Subject: tracked bomb disposal robot, 60 a year

Hello,

Our workshop equips police bomb squads. We need a tracked bomb disposal robot that goes up to a suspect package instead of an officer, looks at it, grips it and carries it away. We want 60 a year.

It works in stations, offices and streets. It must pass an 850 mm doorway, climb public stairs at 35° with 180 mm risers, keep 50 mm clear under its belly and do 3 km/h on the flat. Folded for the van, it may be 1,150 mm long and 1,050 mm high. Four officers carry it when they have to, so it may weigh 100 kg at most, with a hold for each of them.

It must hold 5 kg at full reach and grip things up to 130 mm wide. It has to reach the ground 600 mm ahead of its tracks, and slide a package level off a counter 1.1 m high. The operator needs a view from at least 700 mm up, and a close view of the grip.

A mission lasts three hours on one charge. Our chargers are for 48 V packs, and we allow 1,200 W for the hardest climb. The battery is changed outdoors, without tools. Expect rain, mud and air at 45 °C.

A stop button on the robot, or a control computer that hangs, must stop all motion. A raised load must then stay up.

The squads' technicians do their own repairs with hand tools. A failed drive motor must come out with the tracks still on.

A small machine shop will build it. It won't have casting or plastics moulds cut for this number, and it has two fitters for assembly.

Regards,
Technical workshop, bomb disposal support

The designer's answer:

## What the stairs and the van ask for

I size for the brief's limits: 100 kg plus 5 kg in the grip. On a 35° stair the tracks must push 105 × 9.81 × sin 35° = 591 N. The stair's edges lie √(180² + 257²) = 314 mm apart. For a hard landing I take half of a 100 kg robot on one wheel or roller at 3 g, which is 1,470 N.

A track wheel of 28 teeth at 35 mm pitch has a pitch radius of 156 mm and puts its axle 167 mm up. That is below a 180 mm riser, so the main tracks alone can't be relied on to start up a stair.

| Choice | Taken | Set aside, and why |
|---|---|---|
| First step | Two tracked flippers on the front axle, 377 mm between centres | One rigid track of the same 1,054 mm span is 1,388 mm long and misses the van's 1,150 mm |
| Flipper drive | One motor, one shaft through both axles | A motor for each sets them separately, but needs a second large gearbox between the track drives |
| Track motors | In the hull, beside the axle | Hub motors fill the bore that the flipper shaft needs |
| Arm reducers | Hollow strain wave units | A worm lies across its wheel's axis, so each joint grows sideways |
| Arm leads | Through the joints | Outside loops catch on doors and railings |

With the flippers turned down in line with the main tracks, 677 + 369 = 1,046 mm of straight track always bridges at least three stair edges.

## Two drives on one axle

Each side has a 400 W gear motor, 25:1, and a 36:72 spur pair. At 3,000 rpm the wheel makes one turn a second: 28 × 35 mm = 0.98 m/s, or 3.5 km/h. The stair asks for 591 / 2 × 0.156 = 46 N m a side, and the drive is rated at 57 N m.

The gear is keyed to a hollow axle, 50 mm outside, in two 6010 bearings. The flipper's large wheel is bolted to the main wheel, so both tracks of a side run together.

A 30 mm flipper shaft runs through both axles on needle bearings. With the mass midway between the axles, raising the front takes 981 × 338 / 1,054 = 315 N at the tips, or 119 N m. A 200 W motor with 200:1 and 24:72 gives 260 N m. A friction limiter slips at 400 N m when a flipper is struck. The gear then sees 400 / 0.072 = 5.6 kN at its teeth, so the gears are case-hardened. So is the shaft, for its needles.

## Belly and rollers

The floor is 3 mm sheet over three ribs, 25 × 6 mm, which run from road roller to road roller. The whole robot on the middle of one rib gives 981 × 360 / 4 / 625 = 141 MPa, about half of what 6061-T6 yields at.

A road roller's pin carries 1,470 N at 55 mm from the side plate: 81 N m. An M8 stud pulls the pin's collar onto the plate with 18 kN, which keeps the faces shut to about 80 N m. That falls just short; 20 kN would give 80 × 20 / 18 = 89 N m.

Warm acetal loosens its hold on bearings. On the top rollers, 10 mm spacers beside the inner rings therefore keep the bearings in their seats.

## The arm, axis by axis

The links are 315 and 430 mm long, and the hand is 376 mm to its closed tips. The load sits 1,081 mm from the shoulder. Estimated link masses are 3.3, 2.7 and 3.1 kg.

| Axis | Needed, N m | Rated, N m |
|---|---|---|
| Turret, arm out across a 35° slope | 102 × sin 35° = 59 | 64 |
| Shoulder | 53 load + 49 arm = 102 | 140 |
| Elbow | 38 load + 23 arm = 61 | 64 |
| Wrist pitch | 16 load + 5 hand = 21 | 31 |

Turret and elbow share one module, which saves the shop a set of parts. The elbow is the tightest axis. The wrist's motor sits near the elbow and drives by belt, so the elbow doesn't carry it at the far end.

Spring brakes act on the motor side of the 160:1 reducers: 2 N m holds 320 N m at the shoulder, and 1 N m holds 160 N m at the elbow.

The gripper's M8 spindle swings two parallel-jaw fingers, each tip by 77 mm, so it opens 153 mm. The screw locks itself.

## Eyes, power and the stop loop

The mast's zoom camera looks out 805 mm above the ground. A second camera on the gripper looks between the jaws, and fixed ones face front and rear.

A 48 V, 20 Ah pack holds 960 Wh, which is three hours at a mean of 320 W. It stands in a tray on the ribs, under a hatch with four thumb screws.

The stop button and the computer's watchdog are in series with the coils of the main contactor and a 24 V relay. Either one cuts every drive and lets the brakes shut, while cameras and lamps stay on.

Four thin leads run from drive to drive through the arm, with a slack turn in each joint's tube and a slip ring at the roll. They unplug at the deck. The mast has one outside cable from the rear box.

## What the shop makes

| Pieces | Material | Process |
|---|---|---|
| Side plates, nose, rear panel, links, gear cases, ribs, sprocket discs | 6061-T6 | Milled; pockets take out weight |
| Joint housings, carriers, wheel hubs | 6061-T6 | Turned; housings and carriers have their matching seats cut in one chucking |
| Flipper arms, finger cranks, jaws | 7075-T6 | Milled |
| Hollow axles, roller pins | 7075-T6 | Turned |
| Floor, flipper plates, wheel guards | 6061-T6 | Laser-cut; the flipper plates' recesses are milled |
| Deck, covers, side frames, roller forks | 5052-H32 | Laser-cut, bent where needed |
| Gears, pinions, flipper shaft | 16MnCr5 | Turned, gears hobbed, hardened, ground |
| Rollers, tip wheels, skids | Acetal | Turned or milled |
| Battery tray, radio box, camera head, shoulder cover | PA12 | Laser-sintered, so no mould |
| Tracks | Natural rubber, aramid cord | Base pressed, cord wound on, outer layer cured over |

The tracks are the one family that needs moulds, and those are rubber moulds. Motors, reducers, brakes, bearings, seals, drives, cameras and the battery are bought.

## Building it, and getting a motor out

Electronics and ribs go on the floor first, then the flipper shaft in its bulkhead. Each side plate, complete with axle and gear case, slides onto that shaft. Rear panel, beams, motors and nose follow, then wheels, tracks and flippers. Deck and mast close the hull. The arm is built on the bench and screwed down as one, and the battery goes in last.

Each hull motor sits on its own plate or mount with its pinion. With arm, mast and deck off, it leaves through the open top while tracks and walls stay on. The left track motor lies over the way of the other two, so it always comes out first.

Pressing bearings and bonding stators takes a workshop. The spares list therefore has the removable pieces that hold them with them fitted: track motors with plate, pinion and bearing, bearing carriers, hollow axles, idler hubs, road rollers, top rollers with their pins, tip wheels with their axles, the pinion bridge, rotor sleeves, joint and shoulder housings, and the hand. The collars of these pins and axles lie between the bearings, so they can't go in later.

Gear cases, side plates and flipper bulkhead are reamed together with their neighbours and stay with them, so their bearings must come out singly. A track pinion's outer bearing is pressed onto the pinion and leaves with the motor, and a puller's jaws have 7 mm behind it. Bonded into its blind seat in the side plate, it would leave them 0.5 mm. In gear cases and bulkhead, the shoulder behind the bearing has three notches. There the hardened pins of a hand puller, which comes with the spares, push on the outer ring. With a plate on the new bearing's outer ring, the puller's rod also draws that bearing in. The bulkhead's bearing is bonded with a compound of at most 10 N/mm², which holds 10 × π × 55 × 13 = 22 kN. The puller's M12 rod, of class 8.8, takes 48 kN.

## Check against the brief

| Target | Verdict |
|---|---|
| 850 mm doorway | Met: 728 mm over the hub caps |
| Van, 1,150 × 1,050 mm | Met: 1,011 × 939 mm folded |
| 35° stairs, 180 mm risers | The slope takes 46 N m a side, against 57 rated and 150 peak; the tracks' own drag comes on top; climb to be tested |
| 50 mm under the belly | Met: 59 mm under the screw heads |
| 3 km/h | Met: 3.5 km/h |
| 100 kg, four holds | Four handles; 85 kg was the first estimate, but the pieces add up to about 98 kg; to be weighed |
| 5 kg at full reach | To be tested: 5 % in hand at the elbow, used up once the load's centre lies 60 mm further out, or forearm and hand add 3 N m to their estimate; weigh them first |
| 130 mm grip | Met: 153 mm |
| Ground 600 mm ahead | Met: 730 mm, with the flippers folded back |
| Level grip at 1.1 m | Met: up to 1.28 m |
| View from 700 mm, and of the grip | Met: 805 mm, and the gripper camera |
| Three hours | To be tested: the pack lasts that long at a mean of 320 W |
| 48 V, 1,200 W | 48 V met; climbing power to be tested |
| Battery without tools | Met, with the arm stowed |
| Rain, mud, 45 °C | Seals, gaskets and a breather fitted; to be tested. How hot the closed hull gets in 45 °C air is still to be worked out |
| Stop, and load stays up | To be tested: circuit and brakes are laid out for it |
| Motor out with tracks on | Met |
| Repairs with hand tools | To be tested: hull motors and arm joints come apart, and removable pieces with pressed bearings or bonded stators are stocked with them fitted. The hand puller is strong enough for the bearings in gear cases and flipper bulkhead, but has yet to be tried on the bonded one |
| No casting or plastics moulds | Met |
| 60 a year with two fitters | Not shown: they have at most 2 × 52 / 60 = 1.7 fitter-weeks for each robot; the assembly hours must be added up |

Weak spots, of which roller pins and skids must change before release:
- At 98 kg the hard landing puts 79 N m on a roller pin, which uses up its margin, and at 100 kg it is over. The stud must pull with 20 kN, once its threads in pin and rib are checked for that.
- The flippers can't be set separately.
- Between its pins, a flipper's track skid sees 1,470 × 110 / 4 / 776 = 52 MPa in the hard landing, close to what warm acetal yields at, and it would yield at its end near the large wheel. It needs a metal core.
- The upper arm cover's countersinks leave only 1 mm to its edge.

design.py (build123d, millimetres) builds the pieces and their assembly, and ends with product, the parts list, where each made piece names the folder of its shop programs. Its other words: bodies: what moves as one, the first standing still; joins: how the copies of a body hold; joints: a tree, each at 0 in the pose drawn; loops: pins that close a linkage; couples: gears, screws, belts and cables; rolls: how it runs on the floor; cables: drawn only; order: each copy with the way it comes from, and how far; show: about six seconds of the product at work; along: threaded on before the wire is fixed; yearly: how many are made in a year; spec: the ratings, loads, sizes and flows of such a product; drives: what moves each axis; tools: tool points with their payload; tolerances: datums, sizes and fits that matter, by piece. Part 1 of 6:

FILE: design.py
"""Tracked bomb disposal robot: hull, two tracks, two flippers, a five-axis arm with gripper, and a camera mast.

Hull coordinates: x to the robot's left, y to its rear from the front axle, z up from the underside of the main tracks.
"""
import math
from collections import defaultdict, namedtuple
from contextlib import contextmanager
from functools import cache

from build123d import *


UP, DOWN, EAST, WEST, NORTH, SOUTH = (0, 0, 1), (0, 0, -1), (1, 0, 0), (-1, 0, 0), (0, 1, 0), (0, -1, 0)
STAND, HANG = (Align.CENTER, Align.CENTER, Align.MIN), (Align.CENTER, Align.CENTER, Align.MAX)
CUT = Mode.SUBTRACT
PITCH = {3: 0.5, 4: 0.7, 5: 0.8, 6: 1, 8: 1.25}  # ISO coarse threads
CLEAR = {3: 3.4, 4: 4.5, 5: 5.5, 6: 6.6, 8: 9}  # ISO 273 clearance holes
SLIP, RUN, TIGHT = 0.04, 0.1, 0.06  # off the shaft for a pilot or a bonded seat and for a running fit; onto it for a press fit
SNUG, CUP_FIT, PIN_FIT = 0.012, 0.04, 0.02  # off the seat of a ball bearing (K7) or onto its journal (k6), off the seat of a needle cup (R7) and of a ground pin
SOCKET_PLAY = 0.2  # round a drawn tube that is bonded in
CLINCH_HOLE, STANDOFF_HOLE = 6.4, 4.2  # of self-clinching nuts, ferrules and standoffs, whose undercuts the sheet flows into


def sin(degrees):
    return math.sin(math.radians(degrees))


def cos(degrees):
    return math.cos(math.radians(degrees))


def polar(radius, degrees, centre=(0, 0)):
    return centre[0] + radius * cos(degrees), centre[1] + radius * sin(degrees)


def circle(diameter, count, start=0, centre=(0, 0)):
    """The points of a bolt circle."""
    return [polar(diameter / 2, start + 360 * k / count, centre) for k in range(count)]


def grid(xs, ys):
    return [(x, y) for x in xs for y in ys]


def shifted(points, by):
    return [(x + by[0], y + by[1]) for x, y in points]


def both(size):
    return -size, size


def mirrored(points):
    """Points above the x axis, and their images below it in the order that closes an outline."""
    return [*points, *[(x, -y) for x, y in reversed(points) if y]]


def flanked(points):
    """Points right of the y axis, after their images left of it."""
    return [*[(-x, y) for x, y in reversed(points)], *points]


# ---- Tracks and wheels
TRACK_PITCH, WHEEL_TEETH, TIP_TEETH = 35, 28, 14
WHEEL_R, TIP_R = (n * TRACK_PITCH / (2 * math.pi) for n in (WHEEL_TEETH, TIP_TEETH))  # pitch radii
BAND, LUG_TOP, RIB_DEPTH = 2.5, 11, 9  # from the pitch line: both faces of the band, the lugs' tops, the guide rib
LUG_WIDTH, LUG_JOG = 8, 4
CORD_T, CORD_PITCH, CORD_INSET = 1, 1.25, 3  # the ply of aramid cord on the pitch line, and the rubber beside it
GUIDE_DEPTH, GUIDE_WIDTH, GUIDE_PLAY = 19, 8, 1  # a horn on each tooth of the main track runs in the rollers' grooves
AXLE_Z, WHEELBASE = 167, 677
MAIN_WIDTH, MAIN_RIB, MAIN_X = 95, 51, 243
FLIPPER_WIDTH, FLIPPER_RIB, FLIPPER_X = 54, 8, 323.5
FLIPPER_LENGTH, FLIPPER_ANGLE = 377, 43  # 43 pitches round the flipper, 67 round the main wheels
TOP_ROLLER_R, TOP_ROLLER_Z, TOP_ROLLER_SPAN, TOP_ROLLER_WIDTH = 25, 335, 280, 73
ROAD_ROLLER_Z, ROAD_ROLLER_STEP, ROAD_ROLLER_WIDTH = 78, 120, 26
ROAD_ROLLER_R = WHEEL_R - RIB_DEPTH - (AXLE_Z - ROAD_ROLLER_Z)
TOP_ROLLER_Y = [WHEELBASE / 2 + y for y in both(TOP_ROLLER_SPAN / 2)]
ROAD_ROLLER_Y = [WHEELBASE / 2 + k * ROAD_ROLLER_STEP for k in (-1, 0, 1)]
MAIN_PATH = ((0, 0, WHEEL_R), (WHEELBASE, 0, WHEEL_R), *((y, TOP_ROLLER_Z - AXLE_Z, TOP_ROLLER_R + RIB_DEPTH) for y in reversed(TOP_ROLLER_Y)))
FLIPPER_PATH = ((0, 0, WHEEL_R), (FLIPPER_LENGTH, 0, TIP_R))
DISC_T, DISC_WEB, DISC_BORE = 10, 2.5, 60
DISC_RIB, DISC_RIB_W = (polar(41, 15), polar(147, 46.5)), 6  # behind each spoke, from hub to rim
DISC_HOLES = circle(76, 6)
HUB_IN, HUB_OUT = 207, 279  # the main wheel's faces, from the robot's middle
FLIPPER_DISC_IN, FLIPPER_DISC_OUT = 309, 338
GUARD_R, GUARD_T = 149, 3

# ---- Hull
HULL_HALF, WALL, SHEET = 188, 8, 3
INSIDE = HULL_HALF - WALL
FLOOR_Z, DECK_Z, HULL_FRONT, HULL_REAR, NOSE_LEAN = 62, 339, -48, 775, 15
FLOOR_TOP, DECK_UNDER = FLOOR_Z + SHEET, DECK_Z - SHEET
SHEET_LAP = 1.5  # floor and deck stand so far over the walls, for an edge beside their screws
FOAM_T, FOAM_FITTED = 3, 2
EDGE_X, REAR_Y = HULL_HALF - WALL / 2, HULL_REAR - WALL / 2
DECK_SCREW_Y, FLOOR_SCREW_Y, REAR_SCREW_X = (-25, 120, 290, 455, 615, 750), (-95, 50, 160, 280, 400, 520, 635, 750), (-120, 0, 120)
REAR_SCREW_Z = (90, 200, 310)
DECK_SCREWS = grid(both(EDGE_X), DECK_SCREW_Y) + grid(REAR_SCREW_X, [REAR_Y])
FLOOR_SCREWS = grid(both(EDGE_X), FLOOR_SCREW_Y) + grid(REAR_SCREW_X, [REAR_Y])
FRONT_SCREW_X, FRONT_SCREW_IN = (-135, -45, 45, 135), 6.5  # floor and deck are screwed to ledges on the nose, so far behind it
RIB_H, RIB_WEB, RIB_END, RIB_SCREW_X = 25, 6, 20, (-143, -73, 0, 73, 143)  # a rib crosses the floor between each pair of road rollers
PIN_SPIGOT, PIN_COLLAR, PIN_FLATS, STUD_L, STUD_DEPTH = 16, 23.5, 24, 35, 17  # the root of a road roller's pin, and its M8 stud in the rib
BEAM_W, BEAM_H, BEAM_FLOOR, BEAM_SCREWS = 24, 16, 3, both(6)
BEAM_Z, BEAM_LEDGE = DECK_UNDER - BEAM_H / 2 - 1, 2  # the beams' ends lie on ledges in the side plates
BEAM_HALF = INSIDE + BEAM_LEDGE
HULL_DOWEL, SIDE_DOWEL_Y, REAR_DOWEL_X, BULKHEAD_DOWELS = 4, (105, 700), both(60), both(38)  # they set the walls on the floor
HATCH_X, HATCH_Y, HATCH_W, HATCH_L, HATCH_LAP, HATCH_T = 78, WHEELBASE / 2 + ROAD_ROLLER_STEP / 2, 168, 262, 16, 4
HATCH_SCREWS = grid(both((HATCH_W + HATCH_LAP) / 2), both(100))
SPACER_D, SPACER_L = 8, FOAM_FITTED
HANDLE_X, HANDLE_Y, HANDLE_SPAN, HANDLE_H, HANDLE_D, HANDLE_BEND, HANDLE_THREAD = 163, 52, 112, 36, 10, 15, 11
HANDLE_FEET = grid(both(HANDLE_X), [HANDLE_Y + y for y in both(HANDLE_SPAN / 2)])
REAR_HANDLE_Z = 200  # with two more on the rear panel, the handles lie round the centre of mass
REAR_HANDLE_FEET = grid(both(HANDLE_X), [REAR_HANDLE_Z + z for z in both(HANDLE_SPAN / 2)])
NOSE_T, NOSE_LAND, NOSE_TAPER, BROW_T = 32, 3, 14, 1
NOSE_H = (DECK_Z - FLOOR_Z) / cos(NOSE_LEAN)
BROW_Y, CHIN_Y, EYE_Y, LAMP_X = -39, -205, -125, 95  # down the nose from its top edge
NOSE_PANEL_Z, LAMP_WELL_Z, NOSE_BACK_Z, LAMP_BOARD_Z = 30, 26, 22, 12
NOSE_LUG, NOSE_SCREW_Y = 14, (-24, -50, -240, -262)
LAMPS = grid(both(LAMP_X), [EYE_Y])
LAMP_BOARD_D, LAMP_BORE, LAMP_SCREWS, LAMP_WIRES, LENS_D = 52, 35, grid(both(21.5), [0]), 14, 20
DOME_D, DOME_H, DOME_SPIGOT, CAMERA_D, CAMERA_SCREWS = 72, 36, 44, 32, circle(56, 3, 90)
DOME_RING, DOME_CORD, DOME_GROOVE = 62, 2.5, (3.4, 1.9)  # an O-ring outside the screws, and its groove's width and depth
REAR_SKIN = 2
REAR_CAMERA, STOP_BUTTON, MAIN_SWITCH, DATA_SOCKET, CHARGE_SOCKET = (0, 200), (110, 270), (-110, 270), (110, 130), (-110, 130)
BREATHER, BREATHER_HOLE = (0, 285), 12.2  # it lets hull, radio box and arm breathe as they warm and cool
ARM_SOCKET, SOCKET_HOLE, SOCKET_MOUTH, DATA_THREAD, ARM_THREAD, CHARGE_THREAD = (-90, 165), 16.2, 14, 12, 17, 22  # no plug fits another's socket
FRAME_OUT, SHELF_Z, SKIRT_Z, FRAME_LIP, FRAME_LENGTH, FRAME_T = 283, 262, 45, 30, 400, 2
FRAME_SCREW_Y, FRAME_SCREW_Z = (-180, -60, 60, 180), 280
FORK_WIDTH, FORK_LENGTH, FORK_SCREWS = 80, 44, both(18)
PIN_D, BEND_R = 12, 4
FORK_PIN_Z = TOP_ROLLER_Z - SHELF_Z
FRAME_SECTION = [(HULL_HALF + FRAME_T / 2, SHELF_Z + FRAME_LIP), (HULL_HALF + FRAME_T / 2, SHELF_Z - FRAME_T / 2), (FRAME_OUT - FRAME_T / 2, SHELF_Z - FRAME_T / 2), (FRAME_OUT - FRAME_T / 2, SKIRT_Z)]
FORK_NUTS = grid([MAIN_X + x for x in FORK_SCREWS], both(TOP_ROLLER_SPAN / 2))
FORK_SECTION = flanked([((FORK_WIDTH - SHEET) / 2, SHEET / 2), ((FORK_WIDTH - SHEET) / 2, FORK_PIN_Z + 12)])
SLIDE_SCREWS, SLIDE_TRAVEL, SLIDE_ENDS = grid(both(20), both(56)), (-16, 8), (-38, 46)  # a key reaches these screws through the wheel's six inner slots
JACK_Y, JACK_SCREWS, JACK_H, JACK_L = -70, grid([0], both(12)), 14, 60

MODULE, GEAR_TEETH, TRACK_PINION_TEETH, FLIPPER_PINION_TEETH, BACKLASH = 2, 72, 36, 24, 0.15
TRACK_CENTRES, FLIPPER_CENTRES = (MODULE * (GEAR_TEETH + n) / 2 for n in (TRACK_PINION_TEETH, FLIPPER_PINION_TEETH))
CASE_ANGLE, CASE_BACK, CASE_FLOOR = 22, 134, 8
CASE_H = INSIDE - CASE_BACK
CASE_DOWELS = [polar(86, a) for a in both(85)]
MOTOR_PLATE_T, MOTOR_FLANGE, MOTOR_SPIGOT = 8, 4, 78  # a track motor's plate shuts an opening that its pinion passes
MOTOR_SHIFT = 6  # the opening lies so much further from the axle than the motor, so that plate and pinion pass the flippers' gear
MOTOR_PLATE_SCREWS = shifted(mirrored([polar(48, 50), polar(50, 142)]), (MOTOR_SHIFT, 0))  # a straight driver passes motors, gear and bulkhead to each
CASE_SCREWS = [polar(84, a) for a in (60, 125, 235, 300)] + shifted(MOTOR_PLATE_SCREWS[::3], (TRACK_CENTRES, 0))
AXLE_D, AXLE_BORE, AXLE_IN, AXLE_OUT, SEAL_SEAT = 50, 34, 130, 322, 55
INNER_BEARING_Z, OUTER_BEARING_Z, NEEDLE_Z = CASE_BACK + 3, INSIDE, 294
GEAR_Z, GEAR_FACE = 158, 14
CARRIER_D, CARRIER_FLANGE, CARRIER_OUT, CARRIER_SCREWS = 92, 6, 206, circle(106, 6)
SHAFT_D, SHAFT_BORE, SHAFT_END = 30, 17, 360
BULKHEAD_X, BULKHEAD_T, BULKHEAD_SCREWS = 64, 16, (-57, -19, 19, 57)
BULKHEAD_MIDDLE = -BULKHEAD_X - BULKHEAD_T / 2
MOUNT_Y, MOUNT_HALF, MOUNT_EAR, MOUNT_LIFT, MOUNT_SCREWS, MOUNT_DOWELS = 54, 60, 14, 12, both(52), both(36)  # the flipper motor's mount on the bulkhead, and the room to lift it off
LIMITER_Z, LIMITER_D, LIMITER_L, LIMITER_WEB, LIMITER_SEAT, FLIPPER_GEAR_FACE = BULKHEAD_X + BULKHEAD_T, 50, 46, 6, 13, 20
READER_SCREWS = grid(both(10), [-34])
BRIDGE_SCREWS, BRIDGE_DOWELS, BRIDGE_TOP = grid(both(36), both(12)), grid(both(36), [0]), 59  # round the flipper motor's shaft
Bearing = namedtuple("Bearing", "name bore od width inner_od grams")
B6010, B6006 = Bearing("6010", 50, 80, 16, 59, 260), Bearing("6006", 30, 55, 13, 38, 116)
B6004, B6001 = Bearing("6004", 20, 42, 12, 27, 69), Bearing("6001", 12, 28, 8, 17.1, 22)
B6005, B6805 = Bearing("6005", 25, 47, 12, 32, 78), Bearing("6805", 25, 37, 7, 28.8, 22)
B6901, B6702 = Bearing("6901", 12, 24, 6, 15.8, 11), Bearing("6702", 15, 21, 4, 16.9, 3.5)
Key = namedtuple("Key", "form width height length in_shaft in_hub")  # DIN 6885: form A has round ends, form B square ones
GEAR_KEY, WHEEL_KEY = Key("A", 10, 8, 25, 5, 3.3), Key("A", 10, 8, 50, 5, 3.3)
LIMITER_KEY, FLIPPER_KEY = Key("A", 8, 7, 45, 4, 3.3), Key("B", 8, 7, 25, 4, 3.3)
Clip = namedtuple("Clip", "shaft groove thick slot wide")  # DIN 471
CLIP50, CLIP30, CLIP12 = Clip(50, 47, 2, 2.15, 5.1), Clip(30, 28.6, 1.5, 1.6, 3.5), Clip(12, 11.5, 1, 1.1, 1.8)
GearMotor = namedtuple("GearMotor", "box_d box_l motor_l pilot pcd screw shaft shoulder seat end tip key key_top")  # the pinion's teeth end at end, the shaft at tip
TRACK_MOTOR = GearMotor(60, 76, 126, 40, 52, 5, 16, 20, 16, 42, 42, 5, 2)
FLIPPER_MOTOR = GearMotor(80, 92, 104, 60, 70, 6, 25, 30, 5, 43, 56, 8, 3)
PINION_SEAT = WALL - 2  # the depth of the track pinion's bearing in the side plate
TRACK_JOURNAL, FLIPPER_JOURNAL = MOTOR_FLANGE + CASE_H + PINION_SEAT - B6805.width, FLIPPER_MOTOR.tip - B6005.width  # from each gearbox to the bearing beyond its pinion

# ---- Flippers
BLOCK_IN, BLOCK_OUT, FLIPPER_ARM_T, FLIPPER_PLATE_T = 308, 339, 6, 4
FLIPPER_HUB_IN, FLIPPER_HUB_OUT, FLIPPER_HUB_D = 328, 356, 44
ROOT_IN, ROOT_OUT = FLIPPER_DISC_OUT + 4, FLIPPER_HUB_OUT - 0.5  # the arm's root, between wheel and guard
FLIPPER_HUB_SCREWS, HUB_CAP_SCREWS = circle(60, 6), circle(60, 6, 30)
FLIPPER_SCREWS = mirrored([(206, 54), (223, 54), (246, 13), (276, 20)])
TENSION_BAR_X, JACK_ROOT, JACK_SEAT, TENSION_TRAVEL = 196, 157, 169, (-10, 6)
RUN_SLOPE = math.degrees(math.asin((WHEEL_R - TIP_R) / FLIPPER_LENGTH))  # of the flipper track's straight runs
SKID_W, SKID_TOP, SKID_PINS, CROSS_PIN, CROSS_PIN_L = 12, -RIB_DEPTH - 0.3, grid((175, 285), [-20]), 6, 40  # along a run from the large wheel, and off its pitch line
PLATE_RECESS = 1.5

# ---- Arm
PLINTH_W, PLINTH_L, PLINTH_R, PLINTH_TOP, LID_T, PLINTH_FOOT, PLINTH_WALL = 220, 245, 22, 406, 8, 8, 3
PLINTH_H = PLINTH_TOP - LID_T - DECK_Z
PLINTH_BOLTS = grid(both(96), (14, PLINTH_L - 14))
BEAM_Y = sorted({y for _, y in PLINTH_BOLTS})
LID_SCREWS = grid(both(103), (42, PLINTH_L - 42)) + grid(both(78), (7, PLINTH_L - 7))
TURRET_Y, SHOULDER_Z, SHOULDER_X, RING_D, RING_NECK, RING_TOP = 83, 535, -17, 136, 124, 29
UPPER_LENGTH, FORE_LENGTH, FORE_ANGLE, HAND_ANGLE = 315, 430, 123, -50.5
Reducer = namedtuple("Reducer", "size ratio od flange pcd n screw body depth out input bore shaft out_d out_pcd out_n out_screw in_d in_pcd rated peak grams")
SIZE25 = Reducer(25, 160, 115, 9, 102, 12, 4, 90, 27.5, 21, -33.5, 29, 35, 76, 57, 12, 4, 42, 35.5, 140, 229, 1600)
SIZE20 = Reducer(20, 160, 95, 8, 84, 12, 3, 74, 25.5, 19, -31.5, 21, 26, 62, 46, 8, 4, 34, 27.5, 64, 120, 1060)
SIZE17 = Reducer(17, 120, 84, 7, 74, 12, 3, 64, 28.5, 20, -35.5, 19, 24, 54, 40, 12, 3, 32, 25.5, 51, 70, 790)
SIZE14 = Reducer(14, 100, 74, 7, 64, 8, 3, 54, 26, 19, -32.5, 14, 18, 45, 34, 8, 3, 27, 20.5, 14, 36, 550)
WEB_FRONT, WEB_BACK, BRAKE_L, STANDOFF_L, BOARD_T = -60, -65, 14, 6, 1.6
Drive = namedtuple("Drive", "name reducer od stack back overhang gap_d bore torque grams sleeve brake_d brake_pcd brake_z disc flats web_bore")
SHOULDER = Drive("Shoulder", SIZE25, 85, 13, -53, 5, 62, 51, 1.4, 400, 28, 82, 74, WEB_BACK, 63, 29, 54)
JOINT = Drive("Joint", SIZE20, 60, 18, -55, 4, 43, 33, 0.85, 270, 28, 60, 53, WEB_BACK, 44, 21, 38)  # turret and elbow
ROLL = Drive("Roll", SIZE14, 50, 8, -43, 4, 35, 26, 0.25, 100, 13, 46, 40, -48, 32, 14, 34)
BRAKE_DISC_IN, BRAKE_DISC_T, BRAKE_AIR, BRAKE_FLOAT = 5, 2, 0.2, 1  # a brake's disc behind its face, the air beside it, and how far it may slide on its hub
BRAKE_HUB_FLANGE, BRAKE_HUB_SPIGOT, BRAKE_HUB_LEAD, STEADY_SUNK = 2, 1.5, 1.5, 2  # the hub, and how deep the cable tube's bearing lies behind it
BOARD_Z, RING_DRIVE_D, RING_DRIVE_SCREWS = WEB_BACK - BRAKE_L - STANDOFF_L, 72, circle(53, 3, 90)
PILOT, LINK_FLOOR, COVER_T = 2, 5, 2  # each link is let 2 onto its reducer's output and bolted through 5
BEVEL = 1  # round the plinth's lid and the closed face of each link
Tube = namedtuple("Tube", "od bore length")
JOINT_TUBE, SHOULDER_TUBE, WRIST_TUBE, ROLL_TUBE = Tube(18, 11, 112), Tube(18, 11, 114), Tube(18, 14, 69.5), Tube(11, 6, 89)
ThinNut = namedtuple("ThinNut", "d pitch flats height thread")  # thread: its length on the tube
MAGNET_NUT, ROLL_NUT = ThinNut(14, 1, 17, 3, 5.5), ThinNut(9, 0.75, 12, 2, 4.5)
BARREL_D, BARREL_L, CAN_D, CAN_BORE, CAN_END, CAP_SCREW_Z, CAP_RING_Z = 96, 19, 78, 74, -108, -104, -99
CAN_WAY_X, LANES, WINDOW_Z = -33.2, (-7.5, -2.5, 2.5, 7.5), (-43, -28)  # a way for each of the arm's four leads
DRIVE_SOCKET_H, DRIVE_IN_X, DRIVE_OUT_Y, DRIVE_MOTOR_Y = 8, -23, -21, 12  # the sockets of a joint's drive
CAP_SCREW_ANGLES = (30, 150, 270)
HOUSING_HALF, HOUSING_R, HOUSING_FRONT, HOUSING_BACK, SHOULDER_COVER_L = 62, 50, 18, -47, 64
TURRET_SEAT_Z = PLINTH_TOP + BARREL_L
HOUSING_FOOT = TURRET_SEAT_Z + RING_TOP - SHOULDER_Z
FOOT_SCREWS, FOOT_SCREW_SEAT = grid(both(22), both(52)), 9
BUSH_HOLE, BUSH_L = 10, 6  # of rubber plugs and cable bushes
MAGNET_D, MAGNET_FLAT, MAGNET_T, MAGNET_Z = 34, 6.5, 4, BOARD_Z + 1
SHOULDER_COVER_SCREWS = grid(both(41), [41]) + grid(both(44), [-58])
UPPER_T, UPPER_ROOT_R, UPPER_HALF, UPPER_TAPER, UPPER_END_R, LINK_WALL = 27, 60, 35, 100, 49, 3
UPPER_SCREWS = mirrored([(-38.5, 38.5), (10, 53.5), (46, 44.5), (75, 37), *grid(range(105, 256, 30), [29.5])])  # close enough for the cover to carry the turret's torque
FORE_T, FORE_ROOT_R, FORE_HALF, FORE_TAPER, FORE_END_R, WRIST_DOME_H = 42, 46, 28, 110, 43, 12
FORE_SCREWS, WRIST_DOME_SCREWS = mirrored([(-29, 30), (150, 24), (280, 24)]), circle(76, 3, 0, (FORE_LENGTH, 0))
FORE_SEAM_X, FORE_SEAM_R, FORE_SEAM_DEPTH = FORE_LENGTH - 60, 6.5, 0.6  # a shallow groove across both flanks, under the wrist
BELT_PITCH, BELT_WIDTH, BIG_TEETH, SMALL_TEETH, BELT_Z, BELT_LINE = 5, 9, 30, 12, 35, 0.57  # HTD 5M
BIG_R, SMALL_R = (n * BELT_PITCH / (2 * math.pi) for n in (BIG_TEETH, SMALL_TEETH))
WRIST_MOTOR_X, WRIST_MOTOR_D, WRIST_MOTOR_L, WRIST_MOTOR_Z, WRIST_MOTOR_WEB, WRIST_MOTOR_SLIDE = 82.8, 40, 78, 18, 4, 5
BELT_PATH = ((WRIST_MOTOR_X, 0, SMALL_R), (FORE_LENGTH, 0, BIG_R))
WRIST_MOTOR_SCREWS, WRIST_MOTOR_LEAD = circle(32, 4), (10.5, -12)  # the screws lie clear of pulley and belt
SEAL_PLATE, SEAL_PLATE_SCREWS, MOTOR_SEAL = (60, 56, 5), grid(both(21), both(22)), (WRIST_MOTOR_D, 47, 4)  # round the wrist motor's foot
WRIST_WAY_X, WRIST_WAY_D = -33.5, 13  # where the leads pass the forearm's cover, beyond the pulley
CLIP_H, CLIP_BORE, FORE_CLIPS, PULLEY_CLIP = 7, 8.8, ((162, 7), (162, -7), (270, 0), (348, 0)), (72, 23)  # they hold the leads off belt and pulleys
WRIST_DRIVE_X, SMALL_DRIVE, SMALL_DRIVE_SCREWS = 215, (44, 26, 12), grid(both(18), [0])
HAND_X, HAND_HALF, HAND_R, HAND_BELLY, ROLL_SEAT, HAND_WEB, HAND_WEB_T = -49, 38, 42, 48, 112, 36, 5
HAND_FACE, HAND_TOP = -HAND_X - HAND_HALF, -HAND_X + HAND_HALF - COVER_T
HAND_SCREWS = mirrored([(-27, 27), (52, 38), (98, 37)])
SLIP_RING_SCREWS, SLIP_RING_L, SLIP_RING_SHAFT, SLIP_RING_TANG = circle(20, 2), 18, 9, 6
ROLL_MAGNET_Z, ROLL_MAGNET_BORE, ROLL_MAGNET_T, TANG_PLAY = 6, 13, 2, 1
ROLL_WEB_Z, ROLL_BRAKE_Z = HAND_WEB + HAND_WEB_T - ROLL_SEAT, ROLL.brake_z - BRAKE_L  # from the roll reducer's seat
ROLL_LEADS = {"motor": (0, 21), "brake": polar(20, 330), "encoder": (0, -15)}
CASE_SIZE, CASE_R, CASE_WALL, PALM_Z, PALM_T, PALM_SCREWS = 64, 14, 4, 86, 8, grid(both(24), both(24))
POD_Z, POD_D, POD_L, POD_SCREWS = 50, 46, 40, grid([0], both(15))
EYE_Z, EYE_H, EYE_TOE, EYE_SCREWS = 66, 19, 18, grid([0], both(14))  # the camera looks in square to the fingers' plane
CRANK_PIVOT, LINK_OFFSET, LINK_L, LINK_T, LINK_W, CRANK_ARM, JAW_T, FINGER_PIN = (23, 125), (13, -5.5), 70, 4, 10, 14, 12, 4
FINGER_SHUT, FINGER_OPEN, FINGER_MEAN = -13, 60.5, 23  # the links' angles from the roll axis
SPINDLE_D, SPINDLE_SCREWS, POST_SCREWS, NUT_HALF, NUT_H = 8, grid([0], both(12)), (19, 28), 15, 16
CRANK_TIP, JAW_W, PAD_T = polar(LINK_L, 90 - FINGER_SHUT, CRANK_PIVOT), 9, 2
JAW_FACE = ((12, 31), (PAD_T - CRANK_TIP[0], 51))  # the slanted gripping face, from the crank's pin
LAND = 20  # the square land at each tip, which holds flat and thin things

# ---- Mast and radio box
MAST_X, MAST_Y, FOOT_TOP, FOOT_SUNK, FOOT_SCREWS_MAST = -96, 680, 20, 6.5, grid(both(30), both(30))
POST_COLLAR_D, POST_COLLAR_H = 33, 24
MAST_BEAM_Y = (MAST_Y - 26, MAST_Y + 26)  # the middles of its two rails; only the second reaches the left side plate
POST_D, POST_WALL, POST_TOP, UPRIGHT_D, UPRIGHT_WALL, UPRIGHT_X = 25, 3, 512, 28, 2, 48
LOWER_BAR_Z, UPPER_BAR_Z, COLLAR_Z, UPRIGHT_Z, COLLAR_D = (487, 518), (645, 680), (542, 632), (522, 644), 35
UPPER_BAR_SIZE, BAR_LID_SCREWS = (146, 52), grid(both(66), both(19))
ACTUATOR_D, ACTUATOR_L, HORN_D, HORN_H = 44, 28, 30, 5
ACTUATOR_SCREWS, HORN_SCREWS = circle(36, 4, 45), circle(22, 4, 45)
PAN_Z, NECK_HALF, NECK_R, TILT_H = UPPER_BAR_Z[0] + 5, 28, 26, 45
HEAD_W, HEAD_H, HEAD_FRONT, HEAD_BACK, HEAD_UNDER, BEZEL_T, SHELL = 112, 82, -78, 43, 28, 8, 3  # from the tilt axis
CHEEK_IN, CHEEK_OUT, PIVOT_D, PIVOT_L, KEEPER_Z = NECK_HALF + HORN_H, 52, 6, 32, 6
BEZEL_SCREWS, ZOOM_AT, ZOOM_SIZE, ZOOM_SCREWS, ZOOM_LENS = grid(both(49), both(34)), (12, 8), (48, 50, 84), (-45, -5), 38
IR_SCREWS, IR_PANE, BEZEL_RECESS = ((-36, 28), (34, -29)), (88, 74, 2), 2.5
IR_LEDS = [polar(r, a, ZOOM_AT) for r, angles in ((29, range(140, 330, 20)), (38, range(150, 286, 15)), (47, range(165, 235, 13))) for a in angles]
BOX_X, BOX_Y, BOX_W, BOX_L, BOX_H = 16, 622, 128, 112, 104
BOX_SCREWS = grid(both(50), both(BOX_L / 2 + 7))
PUCK_AT, AERIAL_AT, GLAND_AT, RADIO_SCREWS = (-18, -20), (-46, 26), (-20, 26), grid([35], both(30))
BOX_WAY = (-22, 0)  # where its cable comes up through the deck

Unit = namedtuple("Unit", "width length height places")
SERVO_DRIVE = Unit(100, 64, 28, ((-115, 398), (-115, 278), (-5, 278)))
COMPUTER = Unit(140, 100, 44, ((-95, 590),))
CONVERTER = Unit(120, 64, 32, ((90, 570),))
CONTACTOR = Unit(56, 44, 52, ((125, 690),))
PRECHARGER = Unit(60, 40, 22, ((125, 635),))
FUSE_X = 20  # the fuses lie in a row under the hatch, beside the pack
FUSE_HOLDER = Unit(60, 24, 24, ((FUSE_X, 431),))
SMALL_FUSE = Unit(44, 22, 20, ((FUSE_X, 398),))
CHARGE_FUSE = Unit(60, 24, 22, ((FUSE_X, 365),))
BUS_BAR = Unit(40, 110, 22, ((45, 680),))
FLOOR_UNITS = (SERVO_DRIVE, COMPUTER, CONVERTER, CONTACTOR, PRECHARGER, FUSE_HOLDER, SMALL_FUSE, CHARGE_FUSE, BUS_BAR)
BATTERY_X, BATTERY_W, BATTERY_L, BATTERY_H = 108, 96, 250, 196  # the pack stands on edge to the left of the stowed arm, and lifts straight out past it
BATTERY_GRIP, BATTERY_SOCKET, PLUG_D, PLUG_H, BATTERY_PAD = (140, 18, 40), (-26, 98), 34, 32, (24, 100, 10)
TRAY_H, TRAY_FLOOR, TRAY_PLAY, TRAY_SEAT = 110, 8, 1, 3
TRAY_SCREWS = grid([x - BATTERY_X for x in RIB_SCREW_X[-2:]], both(ROAD_ROLLER_STEP / 2))
WALL_CLIP_Y, WALL_CLIP_Z = (38, 200, 340, 460, 570), 280  # along the right side plate, for the leads from the nose
STOP_BOARD_AT, STOP_BOARD_Z, STOP_BOARD_SIZE, STOP_BOARD_SCREWS = (-90, 705), FLOOR_Z + 10, (140, 70), grid(both(65), both(30))
STOP_PLUGS = {"supply": (60, -18), "outlet": (60, 0), "contactor": (60, 18), "computer": (14, -27), "button": (-20, -27), "lamps": (-42, 0)}


# ---- Features
def at(x=0, y=0, z=0, way=UP):
    """A place whose own z points along way."""
    return Location(Plane((x, y, z), z_dir=way))


def spots(points, z=0, way=UP):
    return [at(x, y, z, way) for x, y in points]


def turned(points, degrees):
    return [(x * cos(degrees) - y * sin(degrees), x * sin(degrees) + y * cos(degrees)) for x, y in points]


def level(z):
    return Plane.XY.offset(z)


def drill(places, diameter, depth):
    """Holes that go in at these places, against their z."""
    with Locations(*places):
        Cylinder(diameter / 2, depth, align=HANG, mode=CUT)


def tap(places, thread, depth):
    """Blind tapped holes, drilled three pitches deeper."""
    drill(places, thread, depth)
    drill(places, round(thread - PITCH[thread], 1), depth + 3 * PITCH[thread])


def countersink(places, thread, depth):
    """Clearance holes for ISO 10642 heads."""
    drill(places, CLEAR[thread], depth)
    with Locations(*places):
        Cone(thread / 2, 1.12 * thread, 0.62 * thread, align=HANG, mode=CUT)


def seat(place, diameter, depth, lead=0.5):
    """A bore with a lead-in chamfer."""
    drill([place], diameter, depth)
    with Locations(place):
        Cone(diameter / 2, diameter / 2 + lead, lead, align=HANG, mode=CUT)


def boss(places, diameter, height):
    with Locations(*places):
        Cylinder(diameter / 2, height, align=STAND)


def block(place, width, length, height, mode=Mode.ADD):
    with Locations(place):
        Box(width, length, height, align=STAND, mode=mode)


def holes(points, diameter):
    """Round holes in a sketch."""
    with Locations(*points):
        Circle(diameter / 2, mode=CUT)


def slots(screws, travel, width):
    """Slots in a sketch, which let it slide so far back and forth along x on these fixed screws."""
    with Locations(*shifted(screws, (-sum(travel) / 2, 0))):
        SlotCenterToCenter(travel[1] - travel[0], width, mode=CUT)


def flats(across, z0, z1, turn=0):
    """A hexagon, milled onto a round piece."""
    with BuildSketch(level(z0)) as waste:
        Circle(across)
        RegularPolygon(across / 2, 6, major_radius=False, rotation=turn, mode=CUT)
    extrude(waste.sketch, z1 - z0, mode=CUT)


def bevel(part, end):
    """Chamfers the outline of a part's lowest (0) or highest (-1) face."""
    chamfer(part.faces().sort_by(Axis.Z)[end].outer_wire().edges(), BEVEL)


def hub_keyway(bore, width, depth, z0, z1):
    """A broached keyway toward +x, without the small radii that the tools leave in keyways"""
    block(Pos((bore / 2 + depth) / 2, 0, z0), bore / 2 + depth, width, z1 - z0, CUT)


def shaft_keyway(diameter, key, z, side=1):
    """An end-milled keyway toward +x or -x, about z."""
    with BuildSketch(Plane((side * (diameter / 2 - key.in_shaft), 0, z), UP, (side, 0, 0))) as way:
        SlotOverall(key.length + key.width * (key.form == "B"), key.width)
    extrude(way.sketch, key.height, mode=CUT)


def profile(*corners):
    """The half section of a round piece from (diameter, z) corners; a third number chamfers that corner."""
    plain, points = [Vector(c[0] / 2, c[1]) for c in corners], []
    for k, corner in enumerate(corners):
        beside = (plain[k - 1], plain[(k + 1) % len(plain)])
        points += [plain[k] + (other - plain[k]).normalized() * corner[2] for other in beside] if len(corner) > 2 else [plain[k]]
    with BuildSketch(Plane.XZ) as section:
        Polygon(*[(p.X, p.Y) for p in points], align=None)
    return section.sketch


def groove(shaft, clip, z, way=1):
    """The corners of a circlip's groove whose loaded flank lies at z, for a profile that runs upward."""
    low, high = sorted((z, z + way * clip.slot))
    return (shaft, low), (clip.groove, low), (clip.groove, high), (shaft, high)


def milled(room, radius):
    """A pocket's outline with the round corners that an end mill leaves."""
    with BuildSketch() as face:
        add(room)
        offset(amount=-radius)
        offset(amount=radius)
    return face.sketch


def pocket(outline, wall, screws, boss_d, radius):
    """The room inside a link's wall, with bosses left round its cover screws."""
    with BuildSketch() as room:
        add(outline)
        offset(amount=-wall)
        if screws:
            holes(screws, boss_d)
    return milled(room.sketch, radius)


def corners(sketch):
    """The vertices at which a sketch's outline has a kink."""
    ends = defaultdict(list)
    for edge in sketch.edges():
        for t in (0, 1):
            ends[tuple(round(v, 3) + 0 for v in edge @ t)].append(edge % t)
    sharp = [Vector(p) for p, ways in ends.items() if abs(ways[0].dot(ways[-1])) < 0.9995]
    return [v for v in sketch.vertices() if any((Vector(v) - p).length < 0.01 for p in sharp)]


# ---- Belts: a path is a row of (x, y, radius) wheels, counter-clockwise
@cache
def legs(path):
    """Arcs and straight runs in turn: (wheel, outward angle at the start, length, whether it is an arc)."""
    pairs = list(zip(path, path[1:] + path[:1]))
    outward = [math.atan2(b[1] - a[1], b[0] - a[0]) - math.acos((a[2] - b[2]) / math.dist(a[:2], b[:2])) for a, b in pairs]
    rows = []
    for k, (a, b) in enumerate(pairs):
        rows.append((a, outward[k - 1], (outward[k] - outward[k - 1]) % math.tau * a[2], True))
        rows.append((a, outward[k], math.sqrt(math.dist(a[:2], b[:2]) ** 2 - (a[2] - b[2]) ** 2), False))
    return rows


def path_length(path):
    return sum(leg[2] for leg in legs(path))


def along(path, distance):
    """The point so far along a path, and the angle of its outward normal."""
    distance %= path_length(path)
    for (x, y, radius), angle, length, arc in legs(path):
        if distance <= length + 1e-6:
            angle, run = (math.degrees(angle + distance / radius), 0) if arc else (math.degrees(angle), distance)
            return polar(run, angle + 90, polar(radius, angle, (x, y))), angle
        distance -= length


def teeth(path, pitch, first):
    """Evenly spaced teeth, one of them at the angle first on the first wheel."""
    (_, _, radius), start, _, _ = legs(path)[0]
    count, offset = round(path_length(path) / pitch), (math.radians(first) - start) % math.tau * radius
    return [along(path, offset + k * path_length(path) / count) for k in range(count)]


def meshing(path, pitch, first, wheel, toward):
    """The angle of the belt's tooth that lies nearest to this direction on a wheel."""
    target = polar(path[wheel][2], toward, path[wheel])
    return min(teeth(path, pitch, first), key=lambda tooth: math.dist(tooth[0], target))[1]


def loop(path, offset=0):
    """The face inside a path, grown by offset."""
    rows = legs(tuple(path))
    with BuildSketch() as face:
        with BuildLine():
            for k in range(0, len(rows), 2):
                (wheel, start, length, _), after = rows[k], rows[(k + 2) % len(rows)]
                points = [polar(wheel[2] + offset, math.degrees(start + t * length / wheel[2]), wheel) for t in (0, 0.5, 1)]
                ThreePointArc(*points)
                Line(points[2], polar(after[0][2] + offset, math.degrees(after[1]), after[0]))
        make_face()
    return face.sketch


def gear(count):
    """An involute spur gear of 20 degrees pressure angle, a tooth on +x."""
    pitch_r = MODULE * count / 2
    base, root, tip = pitch_r * cos(20), pitch_r - 1.25 * MODULE, pitch_r + MODULE

    def half(radius):
        roll = math.acos(min(base / radius, 1))
        return math.degrees((math.pi * MODULE / 2 - BACKLASH) / (2 * pitch_r) + math.tan(math.radians(20)) - math.radians(20) - math.tan(roll) + roll)

    foot = root + 0.3 * MODULE
    flare = half(foot) + math.degrees(0.2 * MODULE / root)
    with BuildSketch() as face:
        with BuildLine():
            for k in range(count):
                mid = 360 * k / count
                for way in (-1, 1):
                    Line(polar(root, mid + way * flare), polar(foot, mid + way * half(foot)))
                    ThreePointArc(*[polar(r, mid + way * half(r)) for r in (foot, pitch_r, tip)])
                Line(polar(tip, mid - half(tip)), polar(tip, mid + half(tip)))
                Line(polar(root, mid + flare), polar(root, mid + 360 / count - flare))
        make_face()
    return face.sketch


def sprocket(radius, count):
    """A track wheel's outline, a tooth gap on +x."""
    with BuildSketch() as gap:
        Polygon((0, -9.7), (0, 9.7), (-9.5, 5.7), (-9.5, -5.7), align=None)
        fillet(gap.vertices().group_by(Axis.X)[0], 3.5)
    with BuildSketch() as face:
        Circle(radius - BAND)
        with PolarLocations(radius, count):
            add(gap.sketch, mode=CUT)
    return face.sketch


def openings(radius, width, sweep, round_d):
    """The wheels' pattern: three curved slots, the first on +x, with a round hole between each two."""
    with BuildSketch() as face:
        for start in (0, 120, 240):
            SlotArc(Edge.make_circle(radius, start_angle=start - sweep / 2, end_angle=start + sweep / 2), width)
        with PolarLocations(radius, 3, 60):
            Circle(round_d / 2)
    return face.sketch


def spokes():
    """The openings of the large wheels: the outer pattern, and six slots round the hub."""
    with BuildSketch() as face:
        add(openings(108, 48, 52, 52))
        for start in range(0, 360, 60):
            SlotArc(Edge.make_circle(60, start_angle=start - 16, end_angle=start + 16), 14)
    return face.sketch


def front_y(z):
    """Where the nose meets the hull at this height."""
    return HULL_FRONT - (DECK_Z - z) * sin(NOSE_LEAN) / cos(NOSE_LEAN)


def unit_feet(unit):
    """A boxed unit's two fixing holes, on its diagonal."""
    return [(s * (unit.width / 2 - 8), s * (unit.length / 2 - 8)) for s in both(1)]


NOSE = Location(Plane((0, HULL_FRONT, DECK_Z), EAST, (0, -cos(NOSE_LEAN), sin(NOSE_LEAN))))
NOSE_SCREWS = [(p.Y, p.Z) for p in ((NOSE * Pos(0, y, -NOSE_LUG / 2)).position for y in NOSE_SCREW_Y)]
BROW_SLOPE = math.degrees(math.atan2(NOSE_T - NOSE_LAND, -BROW_Y))
BROW_LENGTH = math.hypot(NOSE_T - NOSE_LAND, BROW_Y)
WHEEL_PHASE = 180  # the drive wheels' angle as they stand
FLIPPER_PHASE = WHEEL_PHASE - FLIPPER_ANGLE  # the same, seen from a flipper
SIDE_DOWELS, REAR_DOWELS, FOOT_DOWELS = grid(both(EDGE_X), SIDE_DOWEL_Y), grid(REAR_DOWEL_X, [REAR_Y]), grid([BULKHEAD_MIDDLE], BULKHEAD_DOWELS)
FLOOR_FRONT, DECK_FRONT = front_y(FLOOR_Z), front_y(DECK_UNDER)  # the sheets' edges, in the nose's rebates
CHIN_SCREWS, BROW_SCREWS = (grid(FRONT_SCREW_X, [front_y(z) + FRONT_SCREW_IN]) for z in (FLOOR_TOP, DECK_UNDER))
RIB_SCREWS, DECK_NUTS = grid(RIB_SCREW_X, ROAD_ROLLER_Y), shifted(HATCH_SCREWS, (HATCH_X, HATCH_Y)) + shifted(BOX_SCREWS, (BOX_X, BOX_Y))
RUN_FRAME = Location(polar(WHEEL_R, 90 - RUN_SLOPE), -RUN_SLOPE)  # on a flipper, where its track leaves the large wheel


# ---- Hull
def hull_sheet(front):
    with BuildSketch() as outline:
        with Locations((0, (front + HULL_REAR + SHEET_LAP) / 2)):
            Rectangle(2 * (HULL_HALF + SHEET_LAP), HULL_REAR + SHEET_LAP - front)
        fillet(outline.vertices().group_by(Axis.Y)[-1], 3)
    return outline.sketch


def make_floor():
    with BuildPart() as floor:
        with BuildSketch():
            add(hull_sheet(FLOOR_FRONT))
            holes(FLOOR_SCREWS + CHIN_SCREWS + RIB_SCREWS + [p for unit in FLOOR_UNITS for place in unit.places for p in shifted(unit_feet(unit), place)], CLEAR[4])
            holes(grid([BULKHEAD_MIDDLE], BULKHEAD_SCREWS), CLEAR[6])
            holes(SIDE_DOWELS + REAR_DOWELS + FOOT_DOWELS, HULL_DOWEL - PIN_FIT)
            holes(shifted(STOP_BOARD_SCREWS, STOP_BOARD_AT), STANDOFF_HOLE)
        extrude(amount=SHEET)
    return floor.part


def make_floor_rib():
    """Stiffens the belly, carries the battery above it, and takes the moment of a road roller's pin at each end."""
    end = [(INSIDE - 59, RIB_WEB / 2), (INSIDE - 12, RIB_END / 2), (INSIDE, RIB_END / 2)]
    with BuildPart() as rib:
        with BuildSketch() as outline:
            Polygon(*mirrored(flanked(end))[::-1], align=None)
            with Locations(*grid(RIB_SCREW_X[1:-1], [0])):
                Circle(5.5)
            fillet([v for v in corners(outline) if abs(v.Y) < RIB_WEB], 11)
        extrude(amount=RIB_H)
        tap(spots(grid(RIB_SCREW_X, [0]), 0, DOWN) + spots([(x, 0) for x in RIB_SCREW_X if x], RIB_H), 4, 8.5)
        tap([at(s * INSIDE, 0, ROAD_ROLLER_Z - FLOOR_TOP, (s, 0, 0)) for s in both(1)], 8, STUD_DEPTH + 2)
    return rib.part


def beam_screws(side):
    """Along the hull, the screws through a side plate into the beams under the deck."""
    return [y + d for y in (*BEAM_Y, *MAST_BEAM_Y[side > 0:]) for d in BEAM_SCREWS]


def side_plate(side):
    """x runs to the rear from the front axle and z outward; y is up on the left (side 1) and down on the right."""
    def high(z):
        return side * (z - AXLE_Z)

    bays = [(172, 308, 80, 276), (316, 450, 80, 276), (458, 590, 80, 276), (252, 450, 284, 324), (458, 590, 284, 324), (598, 762, 234, 312), (708, 762, 78, 226), (622, 700, 122, 212),
            (598, 646, 78, 114), (42, 148, 262, 324), (156, 238, 288, 314), (-24, 34, 266, 312)]
    bays.append((98, 164, 76, 144) if side > 0 else (98, 164, 190, 254))
    with BuildPart() as plate:
        with BuildSketch():
            Polygon(*[(y, high(z)) for y, z in ((front_y(FLOOR_TOP), FLOOR_TOP), (HULL_REAR, FLOOR_TOP), (HULL_REAR, DECK_UNDER), (front_y(DECK_UNDER), DECK_UNDER))], align=None)
        extrude(amount=WALL)
        pins, frame_screws = [(y, high(ROAD_ROLLER_Z)) for y in ROAD_ROLLER_Y], [(WHEELBASE / 2 + y, high(FRAME_SCREW_Z)) for y in FRAME_SCREW_Y]
        for y0, y1, z0, z1 in bays:  # pockets inside, which leave a boss round each pin and screw
            with BuildSketch(mode=Mode.PRIVATE) as bay:
                with Locations(((y0 + y1) / 2, high((z0 + z1) / 2))):
                    RectangleRounded(y1 - y0, z1 - z0, 12)
                holes(pins, 40)
                holes(frame_screws[1:], 16)
            extrude(milled(bay.sketch, 8.5), WALL - 2, UP, mode=CUT)
        for place in spots(pins, WALL):
            seat(place, PIN_SPIGOT, WALL)
        with BuildSketch():  # ledges for the beams, with their corners relieved
            for first, second in (*zip(BEAM_Y, BEAM_Y), (MAST_BEAM_Y[side > 0], MAST_BEAM_Y[1])):
                y0, y1 = first - BEAM_W / 2 - RUN, second + BEAM_W / 2 + RUN
                with Locations(((y0 + y1) / 2, high(DECK_UNDER))):
                    Rectangle(y1 - y0, 2 * BEAM_H)
                with Locations(((y0 + y1) / 2, high(DECK_UNDER - BEAM_H + 3.5))):
                    SlotOverall(y1 - y0 + 9, 7)
        extrude(amount=BEAM_LEDGE, mode=CUT)
        pinion_axis = at(*polar(TRACK_CENTRES, CASE_ANGLE), way=DOWN)
        seat(pinion_axis, B6805.od + SLIP, PINION_SEAT)
        drill([pinion_axis], 33, PINION_SEAT + 0.5)
        seat(at(way=DOWN), CARRIER_D, WALL)
        through = [(5, CARRIER_SCREWS), (CLEAR[5], turned(CASE_SCREWS, CASE_ANGLE)), (8 - PIN_FIT, turned(CASE_DOWELS, CASE_ANGLE)),
                   (CLEAR[5], [(y, high(z)) for y, z in NOSE_SCREWS]), (CLEAR[5], [(y, high(BEAM_Z)) for y in beam_screws(side)]),
                   (CLEAR[4], [(REAR_Y, high(z)) for z in REAR_SCREW_Z]), (5, frame_screws),
                   (6, shifted(SLIDE_SCREWS, (WHEELBASE, 0))), (5, shifted(JACK_SCREWS, (WHEELBASE + JACK_Y, 0)))]
        for diameter, points in through:
            drill(spots(points, WALL), diameter, WALL)
        tap([at(y, high(DECK_UNDER), WALL / 2, (0, side, 0)) for y in DECK_SCREW_Y], 4, 8.5)
        tap([at(y, high(FLOOR_TOP), WALL / 2, (0, -side, 0)) for y in FLOOR_SCREW_Y], 4, 8)
        drill([at(y, high(FLOOR_TOP), WALL / 2, (0, -side, 0)) for y in SIDE_DOWEL_Y], HULL_DOWEL + PIN_FIT, 8.5)
    return plate.part


def make_left_side_plate():
    return side_plate(1)


def make_right_side_plate():
    return side_plate(-1)

def make_rear_panel():
    """y is the height in the hull; z = 0 is the inner face."""
    with BuildPart() as panel:
        block(Pos(0, (FLOOR_TOP + DECK_UNDER) / 2), 2 * INSIDE, DECK_UNDER - FLOOR_TOP, WALL)
        with BuildSketch() as room:
            with Locations((0, (FLOOR_TOP + DECK_UNDER) / 2)):
                RectangleRounded(2 * INSIDE - 25, DECK_UNDER - FLOOR_TOP - 25, 12)
            holes([REAR_CAMERA], 70)
            holes(REAR_HANDLE_FEET, 20)
        extrude(milled(room.sketch, 8.5), WALL - REAR_SKIN, UP, mode=CUT)
        drill(spots(REAR_HANDLE_FEET, WALL), CLEAR[5], WALL)
        drill(spots([STOP_BUTTON, MAIN_SWITCH], WALL), 22.3, WALL)  # IEC 60947 panel hole
        drill(spots([DATA_SOCKET, CHARGE_SOCKET], WALL), SOCKET_HOLE, WALL)
        drill(spots([BREATHER], WALL), BREATHER_HOLE, WALL)
        drill(spots([REAR_CAMERA], WALL), CAMERA_D + 0.5, WALL)
        drill(spots(shifted(CAMERA_SCREWS, REAR_CAMERA), WALL), 3, WALL)
        tap([at(x, DECK_UNDER, WALL / 2, NORTH) for x in REAR_SCREW_X], 4, 8.5)
        tap([at(x, FLOOR_TOP, WALL / 2, SOUTH) for x in REAR_SCREW_X], 4, 8)
        drill([at(x, FLOOR_TOP, WALL / 2, SOUTH) for x in REAR_DOWEL_X], HULL_DOWEL + PIN_FIT, 8.5)
        tap([at(s * INSIDE, z, WALL / 2, (s, 0, 0)) for s in both(1) for z in REAR_SCREW_Z], 4, 9)
    return panel.part


def make_cross_beam():
    with BuildPart() as beam:
        Box(2 * BEAM_HALF, BEAM_W, BEAM_H, align=HANG)
        with BuildSketch():
            SlotOverall(164, BEAM_W - 8)
            with Locations(*grid(both(136), [0])):
                SlotOverall(54, BEAM_W - 8)
        extrude(amount=BEAM_FLOOR - BEAM_H, mode=CUT)
        drill(spots({(x, 0) for x, _ in PLINTH_BOLTS}), 8, BEAM_H)
        drill([at(BULKHEAD_MIDDLE)], CLEAR[8], BEAM_H)
        tap([at(s * BEAM_HALF, y, BEAM_Z - DECK_UNDER, (s, 0, 0)) for s in both(1) for y in BEAM_SCREWS], 5, 12)
    return beam.part


def make_mast_beam():
    """Takes a push on the mast into the side plates; y = 0 is the mast's axis."""
    rail, inner = MAST_BEAM_Y[1] - MAST_Y, MAST_X + 40
    with BuildPart() as beam:
        with BuildSketch() as outline:
            edge, neck = rail + BEAM_W / 2, rail - BEAM_W / 2
            Polygon((-BEAM_HALF, -edge), (inner, -edge), (inner, neck), (BEAM_HALF, neck), (BEAM_HALF, edge), (-BEAM_HALF, edge), align=None)
            fillet(outline.vertices().filter_by_position(Axis.X, inner - 1, inner + 1), 11)
            with Locations(((inner - INSIDE) / 2 - 2, 0)):
                RectangleRounded(92, 40, 11, mode=CUT)
        extrude(amount=-BEAM_H)
        with BuildSketch():
            with Locations((95, rail)):
                SlotOverall(130, BEAM_W - 8)
        extrude(amount=BEAM_FLOOR - BEAM_H, mode=CUT)
        tap(spots(shifted(FOOT_SCREWS_MAST, (MAST_X, 0))), 6, 10)
        tap([at(s * BEAM_HALF, y - MAST_Y, BEAM_Z - DECK_UNDER, (s, 0, 0)) for s in both(1) for y in beam_screws(s) if y > HATCH_Y], 5, 12)
    return beam.part


NOSE_HOLLOW = ((332, -17, -264, 7.5), (332, -22, -242, 15.5), (332, -31, -224, NOSE_BACK_Z), (350, -64, -220, NOSE_BACK_Z))  # width, top, bottom, depth


def nose_ledge(edge, way, strip, screws):
    """From the nose's top or bottom edge: a strip for the sheet to lie on, a boss for each of its screws, and a lug for each side plate."""
    with BuildSketch() as ledge:
        for xs, width, height in (([0], 2 * INSIDE, strip), (FRONT_SCREW_X, 12, 17), (both(INSIDE - 6), 12, max(abs(y - edge) for y in screws) + 8)):
            with Locations(*grid(xs, [edge + way * height / 2])):
                Rectangle(width, height)
        fillet([v for v in corners(ledge) if abs(v.Y - edge - way * strip) < 0.01], 6.5)
    return ledge.sketch


def nose_body():
    """y = 0 is the top edge and z = 0 the face on the hull."""
    with BuildPart() as nose:
        with BuildSketch(Plane.YZ):
            Polygon((0, 0), (0, NOSE_LAND), (BROW_Y, NOSE_T), (CHIN_Y, NOSE_T), (-NOSE_H, NOSE_LAND), (-NOSE_H, 0), align=None)
        extrude(amount=HULL_HALF, both=True)
        with BuildSketch(Plane.XZ):
            for s in both(1):
                Polygon((s * HULL_HALF, NOSE_LAND), (s * HULL_HALF, NOSE_T), (s * (HULL_HALF - NOSE_TAPER), NOSE_T), align=None)
        extrude(amount=NOSE_H, mode=CUT)
        with BuildSketch(level(NOSE_PANEL_Z)) as panel:
            Polygon(*[(x, y) for y, x in mirrored([(-50, 98), (-90, 160), (-186, 160), (-199, 146)])], align=None)
            fillet(panel.vertices(), 8)
        extrude(amount=NOSE_T, mode=CUT)
        with BuildSketch(level(LAMP_WELL_Z)) as wells:
            for s in both(1):
                Polygon(*[(s * x, EYE_Y + y) for x, y in mirrored([(56, 27), (133, 42)])], align=None)
            fillet(wells.vertices(), 7)
        extrude(amount=NOSE_T, mode=CUT)
        for width, top, bottom, depth in NOSE_HOLLOW:
            with BuildSketch():
                with Locations((0, (top + bottom) / 2)):
                    RectangleRounded(width, top - bottom, 14)
            extrude(amount=depth, mode=CUT)
        with BuildSketch() as behind_panel:
            with Locations((0, EYE_Y)):
                RectangleRounded(332, 162, 14)
                Circle(38, mode=CUT)
            add(offset(wells.sketch_local, SHELL, mode=Mode.PRIVATE), mode=CUT)
        extrude(milled(behind_panel.sketch, 10.5), NOSE_PANEL_Z - SHELL, UP, mode=CUT)
        with BuildSketch(level(NOSE_PANEL_Z)):
            with Locations((0, EYE_Y)):
                Circle(DOME_RING / 2 + DOME_GROOVE[0])
                Circle(DOME_RING / 2, mode=CUT)
        extrude(amount=-DOME_GROOVE[1], mode=CUT)
        boss(spots(LAMPS, LAMP_BOARD_Z), LAMP_BOARD_D, NOSE_BACK_Z - LAMP_BOARD_Z)
        drill(spots(LAMPS, LAMP_BOARD_Z, DOWN), LAMP_BORE, NOSE_BACK_Z - LAMP_BOARD_Z)
        drill(spots(LAMPS, NOSE_T), LENS_D + 0.2, NOSE_T)
        drill(spots([p for lamp in LAMPS for p in circle(40, 8, 22.5, lamp)], LAMP_WELL_Z), 4.2, 1)
        tap(spots([p for lamp in LAMPS for p in shifted(LAMP_SCREWS, lamp)], LAMP_BOARD_Z, DOWN), 3, 6)
        seat(at(0, EYE_Y, NOSE_PANEL_Z), DOME_SPIGOT, NOSE_T, 1)
        drill(spots(shifted(CAMERA_SCREWS, (0, EYE_Y)), NOSE_T), CLEAR[3], NOSE_T)
        for ledge in (nose_ledge(0, -1, 6, NOSE_SCREW_Y[:2]), nose_ledge(-NOSE_H, 1, 10, NOSE_SCREW_Y[2:])):
            extrude(ledge, NOSE_LUG, DOWN)
        drill([at(s * INSIDE, y, -NOSE_LUG / 2, (s, 0, 0)) for s in both(1) for y in NOSE_SCREW_Y], 5, 12)
    return nose.part


def make_nose():
    """Floor and deck lie in rebates that are square to them."""
    upright = NOSE.inverse()
    with BuildPart() as nose:
        add(nose_body())
        for front, z in ((FLOOR_FRONT, FLOOR_TOP - 10), (DECK_FRONT, DECK_UNDER)):
            block(upright * Pos(0, front + 10, z), 2 * HULL_HALF + 2, 20, 10, CUT)
        tap([upright * place for place in spots(CHIN_SCREWS, FLOOR_TOP, DOWN) + spots(BROW_SCREWS, DECK_UNDER)], 4, 8.5)
    return nose.part


def make_brow_strip():
    with BuildPart() as strip:
        with BuildSketch() as outline:
            Polygon(*[(x, y) for y, x in mirrored([(-0.5, HULL_HALF - 1), (0.5 - BROW_LENGTH, HULL_HALF - NOSE_TAPER - 1)])], align=None)
            fillet(outline.vertices(), 1)
        extrude(amount=BROW_T)
    return strip.part


def make_camera_dome():
    spigot, front = DOME_SPIGOT - RUN, 40
    with BuildPart() as dome:
        revolve(profile((CAMERA_D + 0.5, -7.5, 0.5), (spigot, -7.5, 0.5), (spigot, 0), (DOME_D, 0),
                        (DOME_D, 8), (68, 17), (58, 27), (44, DOME_H - 2), (front, DOME_H), (CAMERA_D + 0.5, DOME_H, 0.5), (CAMERA_D + 0.5, DOME_H - 4), (26, DOME_H - 4), (26, DOME_H - 7), (CAMERA_D + 0.5, DOME_H - 7)), Axis.Z)
        tap(spots(CAMERA_SCREWS, 0, DOWN), 3, 7)
    return dome.part


def make_deck():
    with BuildPart() as deck:
        with BuildSketch():
            add(hull_sheet(DECK_FRONT))
            with Locations((HATCH_X, HATCH_Y)):
                RectangleRounded(HATCH_W, HATCH_L, 8, mode=CUT)
            with Locations((0, PLINTH_L / 2)):
                RectangleRounded(150, 190, 20, mode=CUT)
            holes(shifted([BOX_WAY], (BOX_X, BOX_Y)), 40)
            holes(shifted(RADIO_SCREWS, (BOX_X, BOX_Y)), CLEAR[3])
            holes([ARM_SOCKET], SOCKET_HOLE)
            holes(DECK_SCREWS + BROW_SCREWS, CLEAR[4])
            holes(DECK_NUTS, CLINCH_HOLE)
            holes(PLINTH_BOLTS, CLEAR[8])
            holes(HANDLE_FEET, CLEAR[5])
            holes(shifted(FOOT_SCREWS_MAST, (MAST_X, MAST_Y)), CLEAR[6])
        extrude(amount=SHEET)
    return deck.part


def hatch_outline(hole):
    with BuildSketch() as outline:
        RectangleRounded(HATCH_W + 2 * HATCH_LAP, HATCH_L + 2 * HATCH_LAP, 12)
        holes(HATCH_SCREWS, hole)
    return outline.sketch


def make_battery_hatch():
    with BuildPart() as hatch:
        extrude(hatch_outline(CLINCH_HOLE), HATCH_T)
    return hatch.part


def make_hatch_gasket():
    with BuildPart() as gasket:
        with BuildSketch():
            add(hatch_outline(SPACER_D))
            RectangleRounded(HATCH_W, HATCH_L, 8, mode=CUT)
        extrude(amount=FOAM_T)
    return gasket.part


def make_handle():
    with BuildPart() as handle:
        with BuildLine(Plane.YZ) as path:
            FilletPolyline((-HANDLE_SPAN / 2, 0), (-HANDLE_SPAN / 2, HANDLE_H), (HANDLE_SPAN / 2, HANDLE_H), (HANDLE_SPAN / 2, 0), radius=HANDLE_BEND)
        with BuildSketch():
            with Locations((0, -HANDLE_SPAN / 2)):
                Circle(HANDLE_D / 2)
        sweep(path=path.line)
        tap(spots(grid([0], both(HANDLE_SPAN / 2)), 0, DOWN), 5, HANDLE_THREAD)
    return handle.part


def bent_section(points, thickness, radius):
    """The section of a bent strip about the middle line through these points."""
    with BuildSketch() as section:
        with BuildLine():
            FilletPolyline(*points, radius=radius + thickness / 2)
        trace(line_width=thickness)
    return section.sketch
